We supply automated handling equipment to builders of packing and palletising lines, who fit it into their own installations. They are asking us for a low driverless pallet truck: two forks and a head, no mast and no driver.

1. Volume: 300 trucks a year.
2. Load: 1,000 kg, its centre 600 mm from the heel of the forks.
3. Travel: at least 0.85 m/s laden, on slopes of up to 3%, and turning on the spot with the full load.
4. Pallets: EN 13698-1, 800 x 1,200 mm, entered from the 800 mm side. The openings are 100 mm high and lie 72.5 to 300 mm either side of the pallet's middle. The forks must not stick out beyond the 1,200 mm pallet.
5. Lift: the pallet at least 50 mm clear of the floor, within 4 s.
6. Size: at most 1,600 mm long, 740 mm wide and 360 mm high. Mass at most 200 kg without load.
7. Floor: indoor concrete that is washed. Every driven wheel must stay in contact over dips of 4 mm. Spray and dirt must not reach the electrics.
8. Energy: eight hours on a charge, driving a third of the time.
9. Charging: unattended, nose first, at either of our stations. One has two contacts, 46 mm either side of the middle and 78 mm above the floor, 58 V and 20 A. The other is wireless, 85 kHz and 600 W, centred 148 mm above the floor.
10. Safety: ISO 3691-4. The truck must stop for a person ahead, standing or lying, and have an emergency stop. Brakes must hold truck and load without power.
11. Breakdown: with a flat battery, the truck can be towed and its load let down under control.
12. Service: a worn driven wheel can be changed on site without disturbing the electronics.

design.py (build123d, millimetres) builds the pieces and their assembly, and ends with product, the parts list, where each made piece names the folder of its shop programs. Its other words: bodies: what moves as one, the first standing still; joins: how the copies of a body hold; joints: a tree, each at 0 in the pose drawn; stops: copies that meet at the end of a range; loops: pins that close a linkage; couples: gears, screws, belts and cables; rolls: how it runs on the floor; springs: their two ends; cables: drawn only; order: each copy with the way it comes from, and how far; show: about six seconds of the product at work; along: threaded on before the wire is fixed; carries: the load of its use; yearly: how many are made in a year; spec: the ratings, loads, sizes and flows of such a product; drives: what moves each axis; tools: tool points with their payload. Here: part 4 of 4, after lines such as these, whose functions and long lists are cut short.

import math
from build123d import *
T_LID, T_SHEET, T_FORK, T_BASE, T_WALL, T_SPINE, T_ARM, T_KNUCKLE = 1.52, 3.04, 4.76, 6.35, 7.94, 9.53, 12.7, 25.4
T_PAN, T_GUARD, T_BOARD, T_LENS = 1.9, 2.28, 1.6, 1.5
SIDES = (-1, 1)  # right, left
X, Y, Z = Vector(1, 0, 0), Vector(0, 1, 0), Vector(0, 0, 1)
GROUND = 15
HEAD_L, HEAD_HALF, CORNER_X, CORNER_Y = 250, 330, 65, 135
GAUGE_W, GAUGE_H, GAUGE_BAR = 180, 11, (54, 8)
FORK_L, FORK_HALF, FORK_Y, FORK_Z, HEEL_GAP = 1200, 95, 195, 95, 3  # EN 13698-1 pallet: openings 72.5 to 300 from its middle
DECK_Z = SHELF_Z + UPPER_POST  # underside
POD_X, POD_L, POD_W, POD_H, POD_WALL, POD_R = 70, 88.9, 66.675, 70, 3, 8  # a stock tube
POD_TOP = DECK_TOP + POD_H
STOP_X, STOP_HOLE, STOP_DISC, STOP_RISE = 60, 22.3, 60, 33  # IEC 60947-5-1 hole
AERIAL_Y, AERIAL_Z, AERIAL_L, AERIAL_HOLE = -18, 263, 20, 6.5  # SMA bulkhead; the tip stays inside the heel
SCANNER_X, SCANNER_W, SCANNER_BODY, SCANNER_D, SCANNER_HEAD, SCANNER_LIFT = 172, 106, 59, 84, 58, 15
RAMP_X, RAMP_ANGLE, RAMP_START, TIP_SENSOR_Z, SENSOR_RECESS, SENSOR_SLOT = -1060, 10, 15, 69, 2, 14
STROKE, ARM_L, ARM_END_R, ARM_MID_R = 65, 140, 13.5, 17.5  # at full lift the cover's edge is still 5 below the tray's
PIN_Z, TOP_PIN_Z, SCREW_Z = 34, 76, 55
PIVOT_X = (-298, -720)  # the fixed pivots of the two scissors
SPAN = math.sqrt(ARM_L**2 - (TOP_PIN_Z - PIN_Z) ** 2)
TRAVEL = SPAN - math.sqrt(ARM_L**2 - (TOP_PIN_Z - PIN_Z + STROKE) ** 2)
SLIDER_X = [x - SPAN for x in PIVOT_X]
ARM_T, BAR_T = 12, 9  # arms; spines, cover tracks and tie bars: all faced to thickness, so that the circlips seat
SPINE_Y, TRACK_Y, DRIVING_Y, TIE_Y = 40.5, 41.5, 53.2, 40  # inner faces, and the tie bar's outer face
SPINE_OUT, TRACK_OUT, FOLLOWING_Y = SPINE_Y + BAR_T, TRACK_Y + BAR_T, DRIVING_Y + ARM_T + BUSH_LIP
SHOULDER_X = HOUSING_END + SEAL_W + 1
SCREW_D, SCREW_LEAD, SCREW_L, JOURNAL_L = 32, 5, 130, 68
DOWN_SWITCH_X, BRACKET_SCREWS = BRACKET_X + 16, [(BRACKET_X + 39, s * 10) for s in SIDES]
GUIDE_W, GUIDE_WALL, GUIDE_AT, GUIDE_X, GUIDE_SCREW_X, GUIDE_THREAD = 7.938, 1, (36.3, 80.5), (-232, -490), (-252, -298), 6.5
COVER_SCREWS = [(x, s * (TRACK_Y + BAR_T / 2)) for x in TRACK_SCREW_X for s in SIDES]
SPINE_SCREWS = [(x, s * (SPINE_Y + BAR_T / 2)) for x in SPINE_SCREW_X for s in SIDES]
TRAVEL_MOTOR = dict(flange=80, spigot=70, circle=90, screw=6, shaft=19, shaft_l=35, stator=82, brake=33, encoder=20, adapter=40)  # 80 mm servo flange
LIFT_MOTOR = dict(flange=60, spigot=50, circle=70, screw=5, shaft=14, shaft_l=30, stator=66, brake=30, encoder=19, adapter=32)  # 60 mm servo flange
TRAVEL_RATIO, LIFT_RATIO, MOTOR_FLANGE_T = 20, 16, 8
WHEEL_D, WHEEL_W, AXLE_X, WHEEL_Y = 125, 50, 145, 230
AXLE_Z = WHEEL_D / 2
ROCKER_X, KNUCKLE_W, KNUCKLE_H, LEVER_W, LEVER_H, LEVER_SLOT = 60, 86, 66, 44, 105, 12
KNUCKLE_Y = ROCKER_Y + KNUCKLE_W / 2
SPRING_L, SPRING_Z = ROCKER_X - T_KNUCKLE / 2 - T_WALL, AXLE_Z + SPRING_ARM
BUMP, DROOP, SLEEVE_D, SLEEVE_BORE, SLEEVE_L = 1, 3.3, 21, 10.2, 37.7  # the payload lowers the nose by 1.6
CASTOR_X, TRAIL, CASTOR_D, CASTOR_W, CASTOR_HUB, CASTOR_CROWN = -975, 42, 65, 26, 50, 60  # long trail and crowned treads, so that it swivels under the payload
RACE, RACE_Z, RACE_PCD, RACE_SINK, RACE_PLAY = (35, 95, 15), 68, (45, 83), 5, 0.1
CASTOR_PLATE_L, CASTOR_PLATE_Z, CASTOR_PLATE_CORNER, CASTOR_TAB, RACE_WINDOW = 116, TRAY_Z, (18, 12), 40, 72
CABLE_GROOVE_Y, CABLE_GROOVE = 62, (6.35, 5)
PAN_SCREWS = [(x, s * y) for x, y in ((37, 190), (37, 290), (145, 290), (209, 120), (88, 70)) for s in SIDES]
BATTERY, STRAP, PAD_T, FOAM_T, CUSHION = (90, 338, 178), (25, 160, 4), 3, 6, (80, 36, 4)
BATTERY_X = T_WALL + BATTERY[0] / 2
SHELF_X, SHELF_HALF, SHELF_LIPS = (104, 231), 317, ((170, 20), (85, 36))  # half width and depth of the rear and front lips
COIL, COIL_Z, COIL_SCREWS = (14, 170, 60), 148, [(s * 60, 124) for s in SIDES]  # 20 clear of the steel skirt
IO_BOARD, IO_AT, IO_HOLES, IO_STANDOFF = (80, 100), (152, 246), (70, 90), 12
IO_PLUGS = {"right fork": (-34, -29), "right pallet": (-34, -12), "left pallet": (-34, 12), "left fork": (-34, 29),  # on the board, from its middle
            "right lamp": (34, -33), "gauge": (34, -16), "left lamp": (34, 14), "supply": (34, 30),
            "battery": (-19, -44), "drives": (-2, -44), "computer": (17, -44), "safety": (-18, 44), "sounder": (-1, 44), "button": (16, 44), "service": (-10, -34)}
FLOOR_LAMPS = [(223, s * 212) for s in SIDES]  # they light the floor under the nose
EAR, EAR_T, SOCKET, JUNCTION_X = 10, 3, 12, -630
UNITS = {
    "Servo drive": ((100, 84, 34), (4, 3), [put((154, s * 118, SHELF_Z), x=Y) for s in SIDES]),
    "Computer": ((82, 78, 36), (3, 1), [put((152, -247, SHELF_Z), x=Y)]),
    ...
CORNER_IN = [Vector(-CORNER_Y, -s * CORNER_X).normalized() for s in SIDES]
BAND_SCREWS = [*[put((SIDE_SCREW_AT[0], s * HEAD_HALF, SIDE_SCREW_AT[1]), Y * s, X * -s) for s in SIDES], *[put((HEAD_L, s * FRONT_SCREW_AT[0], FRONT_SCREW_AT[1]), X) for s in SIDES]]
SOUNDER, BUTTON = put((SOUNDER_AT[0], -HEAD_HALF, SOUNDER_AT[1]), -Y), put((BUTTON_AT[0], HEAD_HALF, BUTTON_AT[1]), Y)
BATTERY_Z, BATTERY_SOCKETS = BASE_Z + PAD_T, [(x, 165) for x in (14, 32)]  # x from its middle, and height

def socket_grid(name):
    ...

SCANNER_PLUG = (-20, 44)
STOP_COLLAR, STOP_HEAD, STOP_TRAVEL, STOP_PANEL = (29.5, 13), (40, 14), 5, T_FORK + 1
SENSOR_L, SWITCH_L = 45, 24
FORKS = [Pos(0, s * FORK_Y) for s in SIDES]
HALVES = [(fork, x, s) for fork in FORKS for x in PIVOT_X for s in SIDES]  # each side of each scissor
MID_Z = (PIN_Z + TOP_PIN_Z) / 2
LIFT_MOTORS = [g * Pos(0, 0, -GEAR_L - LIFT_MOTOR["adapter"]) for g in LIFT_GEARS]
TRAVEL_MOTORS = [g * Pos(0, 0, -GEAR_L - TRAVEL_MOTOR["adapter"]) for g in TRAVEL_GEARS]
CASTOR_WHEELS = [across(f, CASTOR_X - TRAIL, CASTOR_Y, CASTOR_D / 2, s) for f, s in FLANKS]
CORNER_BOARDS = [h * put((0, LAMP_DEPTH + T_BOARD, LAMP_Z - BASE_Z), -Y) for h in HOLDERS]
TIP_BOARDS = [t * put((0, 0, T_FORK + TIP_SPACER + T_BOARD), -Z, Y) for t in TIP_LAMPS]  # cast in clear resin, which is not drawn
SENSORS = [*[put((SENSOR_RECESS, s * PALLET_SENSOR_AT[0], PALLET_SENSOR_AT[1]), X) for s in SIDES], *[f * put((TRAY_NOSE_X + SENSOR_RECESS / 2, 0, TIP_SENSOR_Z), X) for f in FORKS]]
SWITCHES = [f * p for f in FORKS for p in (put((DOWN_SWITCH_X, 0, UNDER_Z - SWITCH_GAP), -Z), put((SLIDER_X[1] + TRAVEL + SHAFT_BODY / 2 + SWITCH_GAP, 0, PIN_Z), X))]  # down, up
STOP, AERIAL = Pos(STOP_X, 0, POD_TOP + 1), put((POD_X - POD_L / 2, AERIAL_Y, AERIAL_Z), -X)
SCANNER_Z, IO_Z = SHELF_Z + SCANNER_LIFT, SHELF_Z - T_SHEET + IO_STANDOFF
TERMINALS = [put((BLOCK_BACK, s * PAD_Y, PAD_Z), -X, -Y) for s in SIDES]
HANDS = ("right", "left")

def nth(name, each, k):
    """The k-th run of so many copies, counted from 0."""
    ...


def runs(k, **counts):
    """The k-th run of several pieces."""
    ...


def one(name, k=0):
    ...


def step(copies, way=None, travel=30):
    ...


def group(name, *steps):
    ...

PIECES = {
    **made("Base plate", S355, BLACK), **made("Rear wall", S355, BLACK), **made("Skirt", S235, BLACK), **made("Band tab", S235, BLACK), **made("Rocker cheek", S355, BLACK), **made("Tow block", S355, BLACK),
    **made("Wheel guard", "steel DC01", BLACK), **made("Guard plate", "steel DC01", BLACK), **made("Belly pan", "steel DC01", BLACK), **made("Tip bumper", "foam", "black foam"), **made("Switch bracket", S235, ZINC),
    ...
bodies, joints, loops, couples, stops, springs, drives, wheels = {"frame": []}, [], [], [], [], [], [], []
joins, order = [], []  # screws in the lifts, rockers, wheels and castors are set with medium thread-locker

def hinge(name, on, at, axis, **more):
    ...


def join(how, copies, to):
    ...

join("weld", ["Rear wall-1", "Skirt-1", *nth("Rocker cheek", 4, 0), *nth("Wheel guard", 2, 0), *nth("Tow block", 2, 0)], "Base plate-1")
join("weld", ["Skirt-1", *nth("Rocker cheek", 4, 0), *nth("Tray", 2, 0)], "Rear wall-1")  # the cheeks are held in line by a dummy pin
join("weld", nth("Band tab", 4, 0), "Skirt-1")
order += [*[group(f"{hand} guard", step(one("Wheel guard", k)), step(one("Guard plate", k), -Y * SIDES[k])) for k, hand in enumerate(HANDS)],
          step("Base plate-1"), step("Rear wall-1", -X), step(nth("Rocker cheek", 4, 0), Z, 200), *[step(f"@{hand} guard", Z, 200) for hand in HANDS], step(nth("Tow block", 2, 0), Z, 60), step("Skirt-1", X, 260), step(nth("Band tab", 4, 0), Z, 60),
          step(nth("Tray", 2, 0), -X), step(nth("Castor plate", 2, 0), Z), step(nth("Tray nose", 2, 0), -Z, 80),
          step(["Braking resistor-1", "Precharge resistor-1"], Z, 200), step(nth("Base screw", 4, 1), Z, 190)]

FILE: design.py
for k, (hand, side, fork) in enumerate(zip(HANDS, SIDES, FORKS)):
    out = Y * side
    join("weld", runs(k, Castor_plate=1, Tray_nose=1), one("Tray", k))  # the castor plate at its tabs only, well away from the race's seat

    # ------------------------------------------------------------ castor
    swivel = f"{hand} castor"
    bodies[swivel] = runs(k, Race_inner_ring=1, Yoke_screw=8, Castor_yoke=1, Castor_axle=1, Castor_shim=2, Castor_circlip=2, Castor_bearing_inner_ring=4)
    hinge(swivel, "frame", (CASTOR_X, side * FORK_Y, RACE_Z), Z)
    join("press", one("Castor axle", k), one("Castor yoke", k))
    fitting = [step(one("Castor yoke", k)), step(one("Castor axle", k), Y, 60)]
    for w, s in enumerate(SIDES, 2 * k):
        wheel = f"castor wheel {w + 1}"
        bodies[wheel] = runs(w, Castor_hub=1, Castor_tyre=1, Castor_bearing_outer_ring=2)
        hinge(wheel, swivel, CASTOR_WHEELS[w].position, Y)
        wheels.append([wheel, one("Castor tyre", w)])
        join("overmould", one("Castor tyre", w), one("Castor hub", w))
        join("press", nth("Castor bearing outer ring", 2, w), one("Castor hub", w))
        order.append(group(wheel, step(one("Castor hub", w)), step(one("Castor tyre", w), Y, 35),
                           *[step(runs(2 * w + i, Castor_bearing_inner_ring=1, Castor_bearing_outer_ring=1), Y * s * e) for i, e in enumerate(SIDES)]))
        fitting += [step(one("Castor shim", w), Y * s, 45), step(f"@{wheel}", Y * s, 45), step(one("Castor circlip", w), Y * s, 10)]
        join("snap", one("Castor circlip", w), one("Castor axle", k))
    order += [group(swivel, *fitting), step(runs(k, Race_outer_ring=1, Race_inner_ring=1), -Z, 90), step(nth("Race screw", 8, k), -Z, 90),
              step(f"@{swivel}", -Z, 90), step(nth("Yoke screw", 8, k), Z)]

    # ------------------------------------------------------------ drive wheel on its rocker
    rocker, wheel, rotor = f"{hand} rocker", f"{hand} wheel", f"{hand} travel rotor"
    motor = runs(k, Travel_motor_stator=1, Travel_motor_brake=1, Travel_motor_encoder=1, Travel_motor_rotor=1)
    gearbox = runs(k, Travel_gearbox_case=1, Travel_gearbox_input=1, Travel_gearbox_output=1)
    bodies[rocker] = [*runs(k, Rocker_plate=1, Rocker_knuckle=1, Rocker_bush=2, Spindle=1, Spindle_screw=6, Wheel_bearing_inner_ring=2, Bearing_spacer=1, Bearing_washer=1, Wheel_circlip=1, Travel_motor_screw=4),
                      *nth("Gearbox screw", 4, 2 + k), *motor[:3], gearbox[0]]
    bodies[wheel] = [*runs(k, Wheel_hub=1, Wheel_tyre=1, Wheel_bearing_outer_ring=2, Drive_cap=1, Wheel_screw=6), one("Key", 2 + k), gearbox[2]]
    bodies[rotor] = [motor[3], gearbox[1], one("Hub screw", 2 + k)]
    hinge(rocker, "frame", (ROCKER_X, side * KNUCKLE_Y, AXLE_Z), -Y, range=[-DROOP, BUMP])  # the wheel drops only into a dip of the floor
    hinge(wheel, rocker, (AXLE_X, side * WHEEL_Y, AXLE_Z), Y)
    hinge(rotor, rocker, TRAVEL_MOTORS[k].position, Y)
    wheels.append([wheel, one("Wheel tyre", k)])
    couples.append({"follows": rotor, "drive": wheel, "ratio": TRAVEL_RATIO, "between": gearbox[1:], "unit": True})
    drives.append({"joint": wheel, "by": [motor[0], motor[3]], "rated": 43, "peak": 70, "speed": 900, "brake": True})  # 2.4 N m x 20 x 0.9; the drive limits the peak to what the gearbox bears
    stops += [{"joint": rocker, "at": BUMP, "between": runs(k, Rocker_knuckle=1, Bump_sleeve=1)}, {"joint": rocker, "at": -DROOP, "between": runs(k, Rocker_knuckle=1, Spring_bolt=1)}]
    springs.append({"copy": one("Rocker spring", k), "from": ["frame", (T_WALL, side * KNUCKLE_Y, SPRING_Z)], "to": [rocker, (T_WALL + SPRING_L, side * KNUCKLE_Y, SPRING_Z)]})
    join("weld", one("Guard plate", k), one("Wheel guard", k))
    join("glue", one("Boss hood", k), one("Wheel guard", k))
    join("weld", one("Rocker plate", k), one("Rocker knuckle", k))
    join("press", nth("Rocker bush", 2, k), one("Rocker knuckle", k))
    join("overmould", one("Wheel tyre", k), one("Wheel hub", k))
    join("press", nth("Wheel bearing outer ring", 2, k), one("Wheel hub", k))
    join("clamp", gearbox[1], motor[3])
    join("snap", one("Wheel circlip", k), one("Spindle", k))
    join("glue", one("Battery pad", 2 + k), one("Rocker cheek", 2 * k))
    bearings = [runs(2 * k + i, Wheel_bearing_inner_ring=1, Wheel_bearing_outer_ring=1) for i in (0, 1)]
    order += [
        group(wheel, step(one("Wheel hub", k)), step(one("Wheel tyre", k), Y, 55), step(bearings[0], -out), step(one("Bearing spacer", k), out, 45), step(bearings[1], out)),
        group(f"{hand} gearbox", step(gearbox), step(one("Key", 2 + k), X, 10)),
        group(f"{hand} spring", step(one("Bump sleeve", k)), step(one("Rocker spring", k), X, 45)),
        group(rocker, step(one("Rocker knuckle", k)), step(one("Rocker plate", k), X), *[step(one("Rocker bush", 2 * k + i), out * e) for i, e in enumerate(SIDES)],
              step(one("Spindle", k), out), step(nth("Spindle screw", 6, k), -out), step(f"@{hand} gearbox", -out, 110), step(nth("Gearbox screw", 4, 2 + k), out),
              step(motor, -out, 45), step(nth("Travel motor screw", 4, k), -out, 150), step(one("Hub screw", 2 + k), Z * -side, 60),
              step(f"@{wheel}", out, 80), step(one("Bearing washer", k), out, 40), step(one("Wheel circlip", k), out, 40),
              step(one("Drive cap", k), out), step(nth("Wheel screw", 6, k), out), step(one("Rocker pin", k), out, 110)),
        step(one("Grommet", k), -X, 12), step(one("Photo sensor", k), X, 50), step(one("Sensor nut", k), X, 45),
        step(one("Boss hood", k), Z, 200), step(f"@{rocker}", -Z, 170), step(nth("Rocker screw", 2, k), -Z, 70),
        step(f"@{hand} spring", Z, 80), step(one("Spring bolt", k), X, 90)]

    # ------------------------------------------------------------ lift
    lift, carriage, screw, rotor = f"{hand} lift", f"{hand} carriage", f"{hand} screw", f"{hand} lift rotor"
    motor = runs(k, Lift_motor_stator=1, Lift_motor_brake=1, Lift_motor_encoder=1, Lift_motor_rotor=1)
    gearbox = runs(k, Lift_gearbox_case=1, Lift_gearbox_input=1, Lift_gearbox_output=1)
    bodies[lift] = runs(k, Fork_cover=1, Fork_nose=1, Heel_lip=1, Cover_track=2, Lug_pin=4, Cover_screw=len(COVER_SCREWS))
    bodies[carriage] = runs(k, Slide_block=1, Ball_nut=1, Nut_screw=6, Grease_nipple=1, Tie_bar=2, Block_screw=4, Block_dowel=2, Slider_stub=2, Slider_shaft=1, Slider_circlip=4)
    bodies[screw] = [*runs(k, Ball_screw=1, Thrust_bearing_cone=2, Lock_nut=1, Key=1), gearbox[2]]
    bodies[rotor] = [motor[3], gearbox[1], one("Hub screw", k)]
    joints += [{"name": lift, "type": "slide", "on": "frame", "moves": lift, "at": (-FORK_L / 2, side * FORK_Y, FORK_Z), "axis": Z, "range": [0, STROKE]},
               {"name": carriage, "type": "slide", "on": "frame", "moves": carriage, "at": (SLIDER_X[0], side * FORK_Y, PIN_Z), "axis": X, "range": [0, TRAVEL]}]
    hinge(screw, "frame", (SHOULDER_X, side * FORK_Y, SCREW_Z), X)
    hinge(rotor, "frame", LIFT_MOTORS[k].position, X)
    couples += [{"follows": screw, "drive": carriage, "ratio": -360 / SCREW_LEAD, "between": runs(k, Ball_screw=1, Ball_nut=1), "unit": True},
                {"follows": rotor, "drive": screw, "ratio": LIFT_RATIO, "between": gearbox[1:], "unit": True}]
    drives.append({"joint": lift, "by": [motor[0], motor[3]], "rated": 5900, "peak": 7600, "speed": 20, "brake": True})  # the least force and the mean speed of the stroke: 18 N m, 21 kN of thrust x tan 17.5 degrees, less friction; the drive limits the thrust to 27 kN
    stops += [{"joint": lift, "at": 0, "between": [one("Cover track", 2 * k), one("Spine", 2 * k)]}, {"joint": lift, "at": STROKE, "between": [one("Roller", 8 * k), one("Spine", 2 * k)]}]
    join("weld", one("Fork nose", k), one("Fork cover", k))
    join("glue", one("Heel lip", k), one("Fork cover", k))
    join("press", nth("Thrust bearing cup", 2, k) + runs(k, Shaft_seal=1, Housing_dowel=2, Pivot_stub=2), one("Thrust housing", k))
    join("press", runs(k, Block_dowel=2, Slider_stub=2), one("Slide block", k))
    join("press", nth("Spine", 2, k), one("Pivot shaft", k))
    join("press", nth("Tie bar", 2, k), one("Slider shaft", k))
    join("clamp", gearbox[1], motor[3])
    order += [
        group(screw, step(runs(k, Ball_screw=1, Ball_nut=1)), step(one("Slide block", k), -X, 70), step(one("Grease nipple", k), X), step(nth("Nut screw", 6, k), X),
              step(one("Shaft seal", k), X, 85), step(one("Thrust bearing cone", 2 * k), X, 75)),
        group(rotor, step(gearbox), step(one("Key", k), out, 10), step(one("Gearbox plate", k), -X, 45), step(nth("Gearbox screw", 4, k), -X),
              step(motor, X, 40), step(nth("Lift motor screw", 4, k), X, 130), step(one("Hub screw", k), Z * -side, 50))]
    cassette = [step(one("Thrust housing", k)), step(one("Thrust bearing cup", 2 * k), -X, 40), step(one("Thrust bearing cup", 2 * k + 1), X, 45), step(f"@{screw}", -X, 90),
                step(one("Thrust bearing cone", 2 * k + 1), X, 45), step(one("Lock nut", k), X), step(f"@{rotor}", X, 40), step(nth("Plate screw", 4, k), X, 230)]
    for n, s in enumerate(SIDES, 2 * k):
        cassette += [step(one("Tie bar", n), Y * s, 45), step(runs(n, Block_dowel=1, Slider_stub=1, Block_screw=2), Y * s, 35), *[step(one("Slider shaft", k), Y, 120)] * (s < 0)]
    for n, s in enumerate(SIDES, 2 * k):
        cassette += [step(one("Spine", n), Y * s, 45), step(runs(n, Housing_dowel=1, Pivot_stub=1, Housing_screw=2), Y * s, 35), *[step(one("Pivot shaft", k), Y, 165)] * (s < 0)]
    for n, s in enumerate(SIDES, 2 * k):
        lug_pins = nth("Lug pin", 4, k)[s > 0::2]
        join("press", lug_pins, one("Cover track", n))
        order.append(group(f"track {n + 1}", step(one("Cover track", n)), step(lug_pins, Y * s, 15)))
        cassette += [step(f"@track {n + 1}", Z), step(one("Pivot spacer", n), Y * s, 40)]
    for h, (_, x, s) in list(enumerate(HALVES))[4 * k:4 * k + 4]:
        driving, following, y = f"driving arm {h + 1}", f"following arm {h + 1}", side * FORK_Y + s * FOLLOWING_Y
        (middle_clip, lug_clip), (low_roller, top_roller) = nth("Arm circlip", 2, h), nth("Roller", 2, h)
        bodies[driving] = [*runs(h, Scissor_arm=1, Arm_bush=2, Arm_pin=1), middle_clip]
        bodies[following] = [*runs(8 + h, Scissor_arm=1, Arm_bush=2), one("Roller pin", h), top_roller]
        bodies[lift].append(lug_clip)
        bodies[carriage].append(low_roller)
        hinge(driving, carriage, (x - SPAN, y - s * ARM_T / 2, PIN_Z), Y)
        hinge(following, "frame", (x, y + s * ARM_T / 2, PIN_Z), Y)
        loops += [{"between": [driving, following], "at": (x - SPAN / 2, y + s * ARM_T / 2, MID_Z), "axis": Y}, {"between": [driving, lift], "at": (x, y - s * ARM_T / 2, TOP_PIN_Z), "axis": Y},
                  {"between": [lift, following], "type": "slot", "along": X, "at": (x - SPAN, side * FORK_Y + s * (TRACK_Y + BAR_T / 2), TOP_PIN_Z), "axis": Y}]
        for a, name, pin in ((h, driving, one("Arm pin", h)), (8 + h, following, one("Roller pin", h))):
            join("press", [*nth("Arm bush", 2, a), pin], one("Scissor arm", a))
            order.append(group(name, step(one("Scissor arm", a)), step([*nth("Arm bush", 2, a), pin], -Y * s)))
        root, n = x == PIVOT_X[0], 2 * k + (s > 0)
        joins += [[c, pin, "snap"] for c, pin in zip([middle_clip, lug_clip, *runs(h, Pivot_circlip=1, Slider_circlip=1)], [
            *runs(h, Arm_pin=1, Lug_pin=1), *(runs(n, Pivot_stub=1, Slider_stub=1) if root else runs(k, Pivot_shaft=1, Slider_shaft=1))])]
        order.append(group(f"scissor {h + 1}", step(f"@{driving}"), step(f"@{following}", Y * s, 45), step(middle_clip, Y * s, 8)))
        cassette += [step([low_roller, top_roller], Y * s, 40), step(f"@scissor {h + 1}", Y * s, 45), step([lug_clip, *runs(h, Pivot_circlip=1, Slider_circlip=1)], Y * s, 8)]
    cassette += [step(one("Guide tube", k), Z), step(nth("Guide screw", 2, k), Z)]
    join("glue", runs(k, Tip_lens=1, Tip_bumper=1), one("Tray nose", k))
    order += [
        group(f"{hand} switches", step(one("Switch bracket", k)), *[step(one(name, 2 * k + i), way) for i, way in enumerate((Z, -X)) for name in ("Lift switch", "Switch nut")]),
        step(f"@{hand} switches", Z, 75), step(one("Junction box", k), Z, 75), step(nth("Base screw", 2, 4 + k) + nth("Bracket screw", 2, k), Z, 75),
        group(f"{hand} cassette", *cassette), step(f"@{hand} cassette", Z, 90), step(nth("Spine screw", len(SPINE_SCREWS), k), -Z),
        step(one("Photo sensor", 2 + k), X, 15), step(one("Sensor nut", 2 + k), X, 45), step(one("Tip bumper", k), -X),
        *[step(copies, Z.rotate(Axis.Y, RAMP_ANGLE), 70) for copies in (one("Tip lens", k), nth("Tip lamp spacer", 2, k), one("Lamp board", 2 + k), nth("Tip lamp screw", 2, k))],
        group(lift, step(one("Fork cover", k)), step(one("Fork nose", k), -X, 200), step(one("Heel lip", k), X)), step(f"@{lift}", Z, 90), step(nth("Cover screw", len(COVER_SCREWS), k), Z)]

    # ------------------------------------------------------------ corner lamp
    join("glue", one("Lamp lens", k), "Skirt-1")
    order += [group(f"{hand} lamp", step(one("Lamp holder", k)), step(one("Lamp board", k), -CORNER_IN[k]), step(nth("Corner lamp screw", 2, k), -CORNER_IN[k])),
              step(f"@{hand} lamp", Z, 200), step(nth("Holder screw", 2, k), Z, 190), step(one("Lamp lens", k), Z, 130)]

# ---------------------------------------------------------------- head
bodies["stop button"] = ["Stop button head-1"]
joints.append({"name": "stop button", "type": "slide", "on": "frame", "moves": "stop button", "at": (STOP_X, 0, POD_TOP), "axis": -Z, "range": [0, STOP_TRAVEL],
               "holds_by": ["Stop button head-1", "Stop button body-1"]})
join("glue", nth("Battery pad", 2, 0), "Base plate-1")
joins += [[one("Foam pad", k), one("Battery clamp", k), "glue"] for k in (0, 1)] + [[magnet, one("Lid", k), "magnet"] for k in (0, 1) for magnet in nth("Magnet", 4, k)]
join("press", nth("Clinch nut", 6, 0) + nth("Board standoff", 6, 0), "Shelf-1")
join("press", nth("Deck pin", 2, 0), "Rear wall-1")
join("weld", ["Pod top-1", *nth("Pod foot", 2, 0)], "Pod wall-1")
join("glue", [*nth("Magnet", 8, 0), "Scanner lip-1"], "Deck-1")
join("glue", ["Gauge bezel-1", "Sounder-1"], "Band-1")
join("glue", "Battery gauge-1", "Gauge bezel-1")
order += [
    step("Belly pan-1", -Z), step(nth("Pan screw", len(PAN_SCREWS), 0), -Z),
    group("contacts", step("Contact block-1"), step(nth("Charging pad", 2, 0), X), step(nth("Pad sleeve", 2, 0), -X), step(nth("Ring terminal", 2, 0), -X), step(nth("Pad screw", 2, 0), -X)),
    {"put": ["@contacts"], "path": [(-6, 0, 0), (0, 0, 200)]}, step(nth("Contact block screw", 2, 0), -Z),
    step(nth("Floor lamp", 2, 0), -Z), step(nth("Floor lamp nut", 2, 0), Z, 200), step(["Converter-1", "Rectifier-1"], Z, 200), step(nth("Base screw", 4, 0), Z, 190),
    step([*nth("Contactor", 2, 0), "Safety relay-1", "Fuse holder-1", "Bus block-1"], Z, 100), step(nth("Unit screw", 16, 0)[6:], X),
    step(nth("Battery pad", 4, 0), Z, 200), step("Battery-1", Z, 200),
    *[group(f"{hand} clamp", step(one("Battery clamp", k)), step(one("Foam pad", k), -Z)) for k, hand in enumerate(HANDS)], *[step(f"@{hand} clamp", Z) for hand in HANDS],
    step(nth("Clamp screw", 4, 0), Z), step(nth("Deck pin", 2, 0), Z),
    group("electronics", step("Shelf-1"), step(nth("Clinch nut", 6, 0) + nth("Board standoff", 6, 0), -Z), step("Charging coil-1", X), step(nth("Coil screw", 2, 0), -X),
          step([*nth("Servo drive", 2, 0), "Computer-1", "IO board-1"], Z, 70), step(nth("Unit screw", 6, 0) + nth("Board screw", 6, 0), Z, 70),
          step(nth("Scanner spacer", 4, 0), Z), step(["Scanner base-1", "Scanner head-1"], Z), step(nth("Scanner screw", 4, 0), -Z, 45)),
    step(nth("Shelf post", 4, 0), Z, 200), {"put": ["@electronics"], "path": [(0, 0, 30), (4, 0, 0), (0, 0, 120)]}, step(nth("Deck post", 4, 0), Z, 90),
    group("band", step("Band-1"), step("Gauge bezel-1", -X), step("Battery gauge-1", -X), step("Sounder-1", Y), step("Power button-1", Y), step("Power button nut-1", -Y)),
    step("@band", Z, 200), *[step(copy, p.z_axis.direction) for copy, p in zip(nth("Band screw", 4, 0), BAND_SCREWS)],
    group("pod", step("Pod wall-1"), step(nth("Pod foot", 2, 0), -Z), step("Pod top-1", Z), step("Aerial-1", -X), *[{"put": [copy], "path": [(12, 0, 0), (0, -AERIAL_Y, 0), (0, 0, -POD_H)]} for copy in ("Aerial nut-1", "Aerial plug-1")],
          step("Stop disc-1", Z), step(["Stop button body-1", "Stop button head-1"], Z), step("Stop button nut-1", -Z, 70), step("Stop button contacts-1", -Z, 70), step("Roof-1", Z), step(nth("Roof screw", 2, 0), Z)),
    group("deck", step("Deck-1"), step(nth("Magnet", 8, 0), Z), step("Scanner lip-1", Z), step("@pod", Z), step(nth("Pod screw", 4, 0), -Z)),
    step("@deck", Z, 80), step(nth("Deck screw", 4, 0), Z), step(nth("Lid", 2, 0), Z)]

# ---------------------------------------------------------------- harness
PLUS, MINUS, CHARGE, TRAVEL_POWER, LIFT_POWER = (6, "red rubber"), (6, "black rubber"), (5, "orange rubber"), (8, "orange rubber"), (7, "orange rubber")
TAP_PLUS, TAP_MINUS, SUPPLY, TRUNK, DATA, ENCODER = (3, "red rubber"), (3, "black rubber"), (5, "grey rubber"), (4.5, "black rubber"), (4, "#5a3a8c rubber"), (4.5, "green rubber")
SIGNAL, LAMP, SAFETY, COAX = (3, "grey rubber"), (4, "grey rubber"), (4, "yellow rubber"), (2, "black rubber")


def point(place, *at):
    return (place * Pos(*at)).position


def socket(name, i, j=0, k=0):
    """The plug in row j, column i of a unit's k-th copy."""
    x, y, z = socket_grid(name)[i][j]
    return point(UNITS[name][2][k], x, y, z + SOCKET / 2)


def battery_socket(k, i):
    return Vector(BATTERY_X + BATTERY_SOCKETS[i][0], SIDES[k] * (BATTERY[1] + SOCKET) / 2, BATTERY_Z + BATTERY_SOCKETS[i][1])


def io_plug(name):
    return point(Pos(*IO_AT, IO_Z), *IO_PLUGS[name], T_BOARD)


def travel_socket(k, part):
    back = TRAVEL_MOTOR["stator"] + (TRAVEL_MOTOR["brake"] if part == "encoder" else 0)
    return point(TRAVEL_MOTORS[k], TRAVEL_MOTOR["flange"] / 2 + 6, 0, -back - TRAVEL_MOTOR[part] / 2)


def lift_gland(k, up):
    return point(LIFT_MOTORS[k], 14, 6 * up * -SIDES[k], -LIFT_MOTOR["stator"] - LIFT_MOTOR["brake"] - LIFT_MOTOR["encoder"] - 4)


def scanner_socket(side):
    return Vector(SCANNER_X + SCANNER_PLUG[0], side * (SCANNER_W / 2 + 6), SCANNER_Z + SCANNER_PLUG[1])


def fork_way(k):
    """From the head past the lift motor, through the cable guide and down to the junction box."""
    y, z = GUIDE_AT[0], GUIDE_AT[1] + 5
    way = [(-180, 34, 66), (-210, y, z), (GUIDE_X[1] - 15, y, z), (GUIDE_X[1] - 60, 0, z)]
    return [*[point(FORKS[k], x, SIDES[k] * y, z) for x, y, z in way], socket("Junction box", 4, 0, k)]


def lead(kind, *corners, ends_on="frame"):
    """A cable from corner to corner, bent to three and a half diameters."""
    d, finish = kind
    corners = [Vector(c) for c in corners]
    ways = [(b - a).normalized() for a, b in zip(corners, corners[1:])]
    through = [(corners[0], ways[0])]
    for corner, a, b in zip(corners[1:], ways, ways[1:]):
        half, r = math.radians(a.get_angle(b)) / 2, 3.5 * d
        arc = [(corner - a * r * math.tan(half), a), (corner + (b - a).normalized() * r * (1 / math.cos(half) - 1), (a + b).normalized()), (corner + b * r * math.tan(half), b)]
        through += [(p, way) for p, way in arc[:: 1 if half > 0.45 else 2] if (p - through[-1][0]).dot(way) > 2]
    if (corners[-1] - through[-1][0]).dot(ways[-1]) < 2:
        through.pop()
    return {"d": d, "finish": finish, "through": [["frame", p, way] for p, way in through] + [[ends_on, corners[-1], ways[-1]]]}


# Rails
#   51.2 V, 60 A fuse: battery, fuse, two contactors in series, both drives; back through the bus block. 10 mm2. The drives limit each travel motor to 33 A and each lift motor to 14 A.
#     The first contactor charges the drives through the precharge resistor, which lies across the second; the second closes half a second later. The left drive's chopper feeds the braking resistor.
#   51.2 V, 10 A tap of the fuse holder: converter, whatever the contactors do.
#   24 V, 6 A from the converter: IO board, and from its plugs computer and scanner (1.1 A), drives' logic (0.4 A), safety relay with contactor coils and four brakes (1.8 A); lamps and sensors (0.4 A) behind a fuse of their own.
#   24 V safe, from two outputs of the safety relay: safe torque off and the supply of the brake outputs in both drives.
#   58 V charge: pads (20 A) or coil (10 A), rectifier, the battery's charge socket.
# Drivers and inputs
#   Travel motor, its brake and encoder: axis 1 of the drive on its side. Lift motor, its brake and encoder: axis 2. Brake cores run in the motor cables; the brakes close without power.
#   Safety relay: reads the stop button's two NC channels, the scanner's two OSSDs, both tip sensors and both mirror contacts. Any of them takes torque and brake supply off the drives, and the
#     stop button drops the contactors too; laden, the brakes stop the truck in 0.25 m. The scanner's field reaches 1 m ahead; forks first, the truck creeps at 0.3 m/s behind its tip sensors.
#   Power button: one contact wakes the battery's main switch, or held, turns it off; the other puts 24 V on the safety relay's reset input.
#   Service plug of the IO board, under the left lid: a hand-held 24 V pack feeds the drives' release input while its button is held, to tow a dead truck or let its load down.
#     Whenever a lift axis is off, its dynamic brake's normally closed relay shorts the motor's windings, so a released load only creeps down. The travel motors turn freely.
#   Lift switches, tip sensor and tip lamp: the fork's junction box, and through the cable guide to the IO board. Pallet sensors, corner and floor lamps, sounder: IO board.
#   CAN: computer, IO board, drives, rectifier, battery, gauge. Scanner: Ethernet and 24 V from the computer. Aerial: coaxial lead. Nothing has a fan.
cables = [
    lead(TRAVEL_POWER, socket("Servo drive", 2), (229, -106, 179), (229, -106, 109), (191, -68, 109), (191, -46, 87), travel_socket(0, "brake"), ends_on="right rocker"),  # right travel motor and brake
    lead(LIFT_POWER, socket("Servo drive", 0, 2), (122, -177, 180), (5, -209, 61), lift_gland(0, 1)),  # right lift motor and brake
    lead(TRAVEL_POWER, socket("Servo drive", 1, 0, 1), (229, 106, 179), (229, 106, 109), (191, 68, 109), (191, 46, 87), travel_socket(1, "brake"), ends_on="left rocker"),  # left travel motor and brake
    lead(LIFT_POWER, socket("Servo drive", 3, 2, 1), (126, 180, 179), (87, 180, 179), (8, 209, 61), lift_gland(1, 1)),  # left lift motor and brake
    lead(PLUS, battery_socket(0, 0), (70, -242, 189), (114, -242, 189), (114, -198, 189), socket("Fuse holder", 2)),  # battery to fuse
    lead(PLUS, socket("Fuse holder", 0), (60, -234, 192), socket("Contactor", 1, 1, 1)),  # fuse to first contactor
    lead(PLUS, socket("Contactor", 0, 1, 1), (90, -296, 196), (90, -296, 138), socket("Contactor", 0)),  # first to second contactor
    lead(PLUS, socket("Contactor", 1), (84, -277, 142), (108, -131, 180), socket("Servo drive", 1, 2)),  # second contactor to right drive
    lead(MINUS, battery_socket(1, 0), (70, 240, 189), (114, 240, 189), (114, 196, 189), socket("Bus block", 0)),  # battery to bus block
    lead(MINUS, socket("Bus block", 2), (85, 222, 200), (126, 131, 200), socket("Servo drive", 2, 2, 1)),  # bus block to left drive
    lead(PLUS, socket("Servo drive", 3, 2), (126, -59, 180), (175, -59, 145), (175, 59, 145), (126, 59, 180), socket("Servo drive", 0, 2, 1)),  # on to the left drive
    lead(MINUS, socket("Bus block", 1), (105, 209, 171), (105, -105, 179), socket("Servo drive", 2, 2)),  # bus block to right drive
    lead(ENCODER, socket("Servo drive", 0), (175, -176, 179), (97, -254, 179), (29, -254, 111), (29, -254, 93), (29, -210, 49), lift_gland(0, -1)),  # right lift encoder
    lead(ENCODER, socket("Servo drive", 3), (229, -80, 179), (229, -98, 161), (229, -98, 125), (191, -60, 125), (191, -18, 83), travel_socket(0, "encoder"), ends_on="right rocker"),  # right travel encoder
    lead(TRUNK, io_plug("right fork"), (118, 217, 186), (106, -176, 186), (14, -210, 80), (14, -229, 66), *fork_way(0)),  # right fork
    lead(ENCODER, socket("Servo drive", 3, 0, 1), (175, 194, 179), (115, 254, 179), (29, 254, 93), (29, 210, 49), lift_gland(1, -1)),  # left lift encoder
    lead(ENCODER, socket("Servo drive", 0, 0, 1), (229, 80, 179), (229, 98, 161), (229, 98, 125), (191, 60, 125), (191, 18, 83), travel_socket(1, "encoder"), ends_on="left rocker"),  # left travel encoder
    lead(TRUNK, io_plug("left fork"), (118, 275, 166), (49, 257, 166), (19, 229, 64), *fork_way(1)),  # left fork
    lead(CHARGE, point(TERMINALS[0], 20, 0, 3.5), (226, -129, 94), (190, -129, 94), (190, -99, 76), socket("Rectifier", 4)),  # right pad
    lead(CHARGE, point(TERMINALS[1], 20, 0, 3.5), (226, -34, 78), (192, -68, 78), (192, -90, 100), (220, -118, 100), socket("Rectifier", 3)),  # left pad
    lead(CHARGE, (SHELF_X[1] + COIL[0] / 2, -COIL[1] / 2, COIL_Z), (238, -97, 147), (238, -135, 109), (220, -135, 91), socket("Rectifier", 2)),  # coil
    lead(TRAVEL_POWER, socket("Rectifier", 0), (220, -153, 115), (146, -153, 115), (124, -175, 115), (88, -175, 151), battery_socket(0, 1)),  # charge
    lead(SUPPLY, socket("Converter", 2), (239, 181, 177), (186, 276, 177), io_plug("supply")),  # 24 V
    lead(SAFETY, point(STOP, 19, 5, -38), (106, 5, 195), (106, 261, 195), (70, 261, 143), socket("Safety relay", 0)),  # stop button
    lead(SAFETY, io_plug("safety"), (134, 290, 173), socket("Safety relay", 0, 1)),  # safety relay: supply, reset, state and tip sensors
    lead(SAFETY, socket("Safety relay", 0, 2), (70, 237, 191), (106, 237, 155), (106, -289, 155), (84, -289, 155), (72, -277, 155), socket("Contactor", 1, 1)),  # contactor coils and mirror contacts
    lead(SAFETY, socket("Contactor", 0, 1), socket("Contactor", 0, 0, 1)),  # on to the other contactor
    lead(SAFETY, scanner_socket(1), (109, 297, 198), socket("Safety relay", 1, 2)),  # scanner: OSSDs
    lead(SAFETY, socket("Safety relay", 1, 1), (136, 297, 169), socket("Servo drive", 3, 1, 1)),  # left drive: safe torque off and brake supply
    lead(SAFETY, socket("Servo drive", 0, 1, 1), (115, 80, 199), (115, -80, 199), socket("Servo drive", 3, 1)),  # on to the right drive
    lead(SUPPLY, socket("Servo drive", 2, 1, 1), (85, 268, 179), socket("Braking resistor", 0)),  # braking resistor
    lead(TAP_PLUS, socket("Contactor", 0), (60, -295, 97), socket("Precharge resistor", 0)),  # precharge, in
    lead(TAP_PLUS, socket("Contactor", 1), (80, -277, 138), socket("Precharge resistor", 1)),  # precharge, out
    lead(DATA, socket("Servo drive", 0, 1), (154, -141, 179), (234, -141, 179), socket("Rectifier", 1)),  # rectifier: CAN
    lead(DATA, socket("Computer", 2), (152, -204, 181), (152, -186, 199), scanner_socket(-1)),  # scanner: 24 V and data
    lead(DATA, io_plug("computer"), (169, 202, 172), (191, 202, 194), (191, 122, 194), (115, 46, 194), (115, -214, 194), (151, -250, 194), (151, -262, 182), socket("Computer", 0)),  # computer: 24 V and CAN
    lead(DATA, io_plug("drives"), (150, 202, 174), socket("Servo drive", 2, 0, 1)),  # drives: 24 V, CAN and brake release
    lead(DATA, socket("Servo drive", 1, 2, 1), (107, 105, 179), (107, -97, 201), socket("Servo drive", 1)),  # on to the right drive
    lead(DATA, io_plug("battery"), (133, 202, 176), (133, 188, 190), (121, 176, 190), battery_socket(1, 1)),  # battery: CAN and wake
    lead(TAP_PLUS, socket("Fuse holder", 1), (62, -216, 190), (62, -174, 148), (98, -174, 112), (184, -88, 112), (184, 84, 112), (220, 84, 76), socket("Converter", 0)),  # converter, plus
    lead(TAP_MINUS, socket("Bus block", 3), (65, 235, 190), (108, 197, 134), (220, 127, 94), socket("Converter", 1)),  # converter, minus
    lead(COAX, socket("Computer", 1), (152, -247, 205), (152, -109, 205), (103, -60, 205), (103, -6, 205), (103, -6, 228), (90, -16, 240), (70, -18, AERIAL_Z), point(AERIAL, 0, 0, -22)),  # aerial
    lead(DATA, io_plug("gauge"), (186, 230, 171), (HEAD_L - T_SHEET - 6.5, GAUGE_BAR[0] / 2 + 5, DECK_Z - GAUGE_H + GAUGE_BAR[1] / 2)),  # gauge
    lead(LAMP, io_plug("button"), (168, 290, 186), (145, 306, 186), point(BUTTON, 0, 0, -24)),  # power button
    lead(LAMP, io_plug("sounder"), (151, 290, 171), (111, 228, 195), (111, -178, 189), (92, -276, 126), point(SOUNDER, 0, 0, -T_SHEET - 12)),  # sounder
    lead(LAMP, io_plug("right lamp"), (186, 213, 184), (243, -12, 184), (161, -321, 184), (161, -321, 79), point(CORNER_BOARDS[0], 0, 0, -13), CORNER_BOARDS[0].position),  # right corner lamp
    lead(SIGNAL, io_plug("right pallet"), (118, 234, 196), (118, 202, 196), (102, 202, 163), (102, -305, 140), (47, -305, 84), point(SENSORS[0], 0, 0, SENSOR_L)),  # right pallet sensor
    lead(LAMP, io_plug("left lamp"), (186, 260, 173), (161, 321, 173), (161, 321, 79), point(CORNER_BOARDS[1], 0, 0, -13), CORNER_BOARDS[1].position),  # left corner lamp
    lead(LAMP, io_plug("right lamp") - Y * 4, (186, 209, 174), (237, 49, 190), (237, -170, 190), (*FLOOR_LAMPS[0], GROUND + SWITCH_L)),  # right floor lamp
    lead(LAMP, io_plug("left lamp") - Y * 4, (186, 256, 164), (229, 212, 164), (*FLOOR_LAMPS[1], GROUND + SWITCH_L)),  # left floor lamp
    lead(SIGNAL, io_plug("left pallet"), (118, 258, 164), (73, 309, 153), point(SENSORS[1], 0, 0, SENSOR_L)),  # left pallet sensor
]
GROOVE_Z = CASTOR_PLATE_Z - CABLE_GROOVE[1] + 2.2
for k, fork in enumerate(FORKS):  # in a fork: between the tie bars and over the shafts; the tip's cables over the dam and through the castor plate's grooves
    sensor, lamp, down, up = (socket("Junction box", i, 0, k) for i in range(4))
    for plug, switch, way in ((down, SWITCHES[2 * k], [(down.X, 0, 66), (-700, 0, 66), (-735, 0, 53), (DOWN_SWITCH_X, 0, 53)]),
                              (up, SWITCHES[2 * k + 1], [(up.X, 0, 74), (-680, 10, 74), (-735, 10, 52), (-752, 0, PIN_Z)])):
        cables.append(lead(SIGNAL, plug, *[point(fork, *p) for p in way], point(switch, 0, 0, SWITCH_L)))
    for kind, plug, s, last, end in ((SIGNAL, sensor, 1, (-1100, 0, TIP_SENSOR_Z), point(SENSORS[2 + k], 0, 0, SENSOR_L)), (LAMP, lamp, -1, (-1096, -4, 60), TIP_BOARDS[k].position)):
        way = [(plug.X, s * 24, plug.Z), (-700, s * 24, 60), (-840, s * 24, 60), (-875, s * 24, GROOVE_Z), (-908, s * CABLE_GROOVE_Y, GROOVE_Z), (-1042, s * CABLE_GROOVE_Y, GROOVE_Z), last]
        cables.append(lead(kind, plug, *[point(fork, *p) for p in way], end))

product = {
    "name": "Low pallet-fork AGV, 1000 kg",
    "yearly": 300,
    "pieces": PIECES, "bodies": bodies, "joins": joins, "joints": joints, "loops": loops, "couples": couples, "stops": stops, "springs": springs, "drives": drives,
    "rolls": {"along": X, "wheels": wheels},
    "tools": [{"on": one("Fork cover", k), "at": (-FORK_L / 2, s * FORK_Y, FORK_Z), "payload_kg": 500} for k, s in enumerate(SIDES)],
    "carries": [{"on": nth("Fork cover", 2, 0), "newtons": 9810}],
    "cables": cables,
    "order": order,
    "show": [
        {"light": True, "seconds": 0.3}, {"move": {"roll": -500}, "seconds": 1.5}, {"move": {"right lift": STROKE, "left lift": STROKE}, "seconds": 2},
        {"move": {"roll": 300}, "seconds": 1.5}, {"move": {"right lift": 0, "left lift": 0}, "seconds": 1.5}],
    "spec": {"size": [FORK_L + HEAD_L, 2 * HEAD_HALF, 320], "volts": 51.2, "run_hours": 8,  # driving a third of the time
             "grams": 180000},
}
